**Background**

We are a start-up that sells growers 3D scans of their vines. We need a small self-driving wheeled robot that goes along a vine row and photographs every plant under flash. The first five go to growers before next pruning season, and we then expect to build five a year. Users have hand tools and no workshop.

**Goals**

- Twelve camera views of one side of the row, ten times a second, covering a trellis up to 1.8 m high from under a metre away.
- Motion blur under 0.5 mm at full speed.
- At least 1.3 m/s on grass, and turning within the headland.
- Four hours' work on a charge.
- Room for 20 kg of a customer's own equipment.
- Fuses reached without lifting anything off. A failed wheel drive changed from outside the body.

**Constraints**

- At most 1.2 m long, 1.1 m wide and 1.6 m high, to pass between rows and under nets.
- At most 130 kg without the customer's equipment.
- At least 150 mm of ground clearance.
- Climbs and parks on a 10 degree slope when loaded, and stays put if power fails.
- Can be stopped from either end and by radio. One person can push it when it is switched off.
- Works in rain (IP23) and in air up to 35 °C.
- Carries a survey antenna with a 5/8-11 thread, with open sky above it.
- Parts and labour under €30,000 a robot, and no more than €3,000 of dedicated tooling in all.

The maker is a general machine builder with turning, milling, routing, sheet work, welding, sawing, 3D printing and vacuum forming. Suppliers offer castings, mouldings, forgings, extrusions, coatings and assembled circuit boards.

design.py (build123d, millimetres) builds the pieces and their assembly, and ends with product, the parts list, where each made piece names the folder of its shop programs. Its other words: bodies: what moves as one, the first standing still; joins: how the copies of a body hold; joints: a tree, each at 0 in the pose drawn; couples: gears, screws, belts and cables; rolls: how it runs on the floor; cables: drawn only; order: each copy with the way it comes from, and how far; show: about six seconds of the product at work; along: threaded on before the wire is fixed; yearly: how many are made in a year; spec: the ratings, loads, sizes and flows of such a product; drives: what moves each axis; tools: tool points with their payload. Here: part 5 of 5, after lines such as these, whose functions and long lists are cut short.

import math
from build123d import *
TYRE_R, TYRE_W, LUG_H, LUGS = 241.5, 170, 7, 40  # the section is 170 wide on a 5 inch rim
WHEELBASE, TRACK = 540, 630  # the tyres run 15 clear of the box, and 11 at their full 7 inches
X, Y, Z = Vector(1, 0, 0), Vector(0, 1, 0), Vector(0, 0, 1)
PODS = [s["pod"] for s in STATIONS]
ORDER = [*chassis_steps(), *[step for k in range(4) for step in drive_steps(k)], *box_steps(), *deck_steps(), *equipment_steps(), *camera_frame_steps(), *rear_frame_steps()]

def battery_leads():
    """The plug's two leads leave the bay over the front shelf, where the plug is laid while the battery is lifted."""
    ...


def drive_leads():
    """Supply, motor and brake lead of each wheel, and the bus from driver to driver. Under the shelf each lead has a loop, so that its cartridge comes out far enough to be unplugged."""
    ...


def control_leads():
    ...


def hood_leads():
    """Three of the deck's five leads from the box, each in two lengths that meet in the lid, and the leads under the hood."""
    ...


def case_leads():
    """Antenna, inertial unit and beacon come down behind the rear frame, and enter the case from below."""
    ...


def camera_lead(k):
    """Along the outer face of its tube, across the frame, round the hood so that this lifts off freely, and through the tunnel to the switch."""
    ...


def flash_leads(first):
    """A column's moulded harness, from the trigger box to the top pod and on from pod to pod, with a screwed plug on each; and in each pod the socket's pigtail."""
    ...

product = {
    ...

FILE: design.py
    # Rails, from the LiFePO4 battery (25.6 V, 80 Ah) through its own 175 A fuse, its plug, the isolator and the 120 A Circuit breaker, on 16 mm2 leads to both fuse blocks, whose minus studs are linked:
    #   drives 25.6 V, 104 A peak: contactor > Fuse block-1 (4 x 30 A) > a 2 x 4 mm2 lead to each Motor driver > one lead with the phases (3 x 2.5 mm2) and Hall cores to its motor
    #   electronics 25.6 V, 15 A: the contactor's live stud > Power relay > Fuse block-2 > Controller board (5 A), the box's fan (1 A) and, through the lid (20 A), the three converters
    #   48 V, 2 A: Switch converter > Network switch > a blue PoE lead to each of the twelve cameras; its uplink goes to the computer, a spare port to the front socket
    #   19 V, 7 A: Computer converter > Computer > one lead with USB (5 V) and the second pulse to the Satellite receiver, which reads the antenna and the Inertial unit and takes corrections from the Radio
    #   24 V isolated, 2.5 A: Flash converter > the hood's fan (0.3 A) and the Trigger board > one three-core harness a column > each Pod socket > its Flash board
    #   charging, 25 A: Charging socket > Fuse holder > a short, sleeved lead to the isolator's battery side; its minus goes to Fuse block-2
    #   brake feed, 1.7 A: a short, sleeved lead from the isolator's battery side > Brake fuse holder (3 A) > Controller board > Release button, and the Power relay's coil
    # The computer is the clock: it times the cameras by PTP, and starts, stops and times the Trigger board through the flash timing lead.
    # The Controller board talks RS-485 to the four drivers and to the computer, and feeds the meter and the Radio, whose lamp outputs light beacon and status light.
    # On the Controller board and the Trigger board, series and pin count key each lead to its header; only leads that work alike (brakes, stop buttons, camera columns) share a plug.
    # On and off: the Power button pulls the Power relay in and the controller holds it. At the next press, or at 5 % of charge (24.0 V for 30 s), it shuts the computer down and lets the relay go.
    # It reads that voltage at its own supply, ahead of the stops and the contactor.
    # Stop circuit: the Radio's relay, the Stop station and the Front stop button each break both the plus and the return of the contactor's coil, the drivers' enable and the four brake coils.
    # The controller watches both channels and the contactor's mirror contact, charges the drivers through a 5 A way of Fuse block-1 before it closes the contactor, and drops all after 100 ms without a heartbeat.
    # Pushing: while it is held, the Release button on the rear frame opens the contactor and passes the brake feed to the brakes (1.6 A), with the isolator on or off.
    # One of its contacts carries the plus and one the return, round the Radio's relay but through both stop buttons.
    # The feed also closes the brakes' switch on the Controller board, and a diode ahead of the Radio's relay keeps it out of the rest.
    # It shares a ten-core lead with the rear stop, and works on the battery's last 100 Wh (over two hours) or on 24 V at the Charging socket.
    "cables": [*battery_leads(), *drive_leads(), *control_leads(), *hood_leads(), *case_leads(), *[camera_lead(k) for k in range(len(PODS))], *flash_leads(0), *flash_leads(6)],
    "order": ORDER,
    "show": [{"light": True, "seconds": 0.5}, {"move": {"roll": 760}, "seconds": 2.5, "steady": True}, {"light": False, "seconds": 0.3}, {"light": True, "seconds": 0.3}, {"move": {"roll": 1520}, "seconds": 2.5, "steady": True}],
    "spec": {"grams": 110000,
             "size": [None, WHEELBASE + 2 * TYRE_R, None], "volts": 25.6, "watts": 480, "run_hours": 4,
             "loads": [{"on": "Tow eye-1", "newtons": 830, "way": Y}],  # the pull at which the four brakes slip
             "ip": 23},  # box, pods and trigger box are gasketed and drained; hood and case shed rain, and take their leads and air from behind and below
}
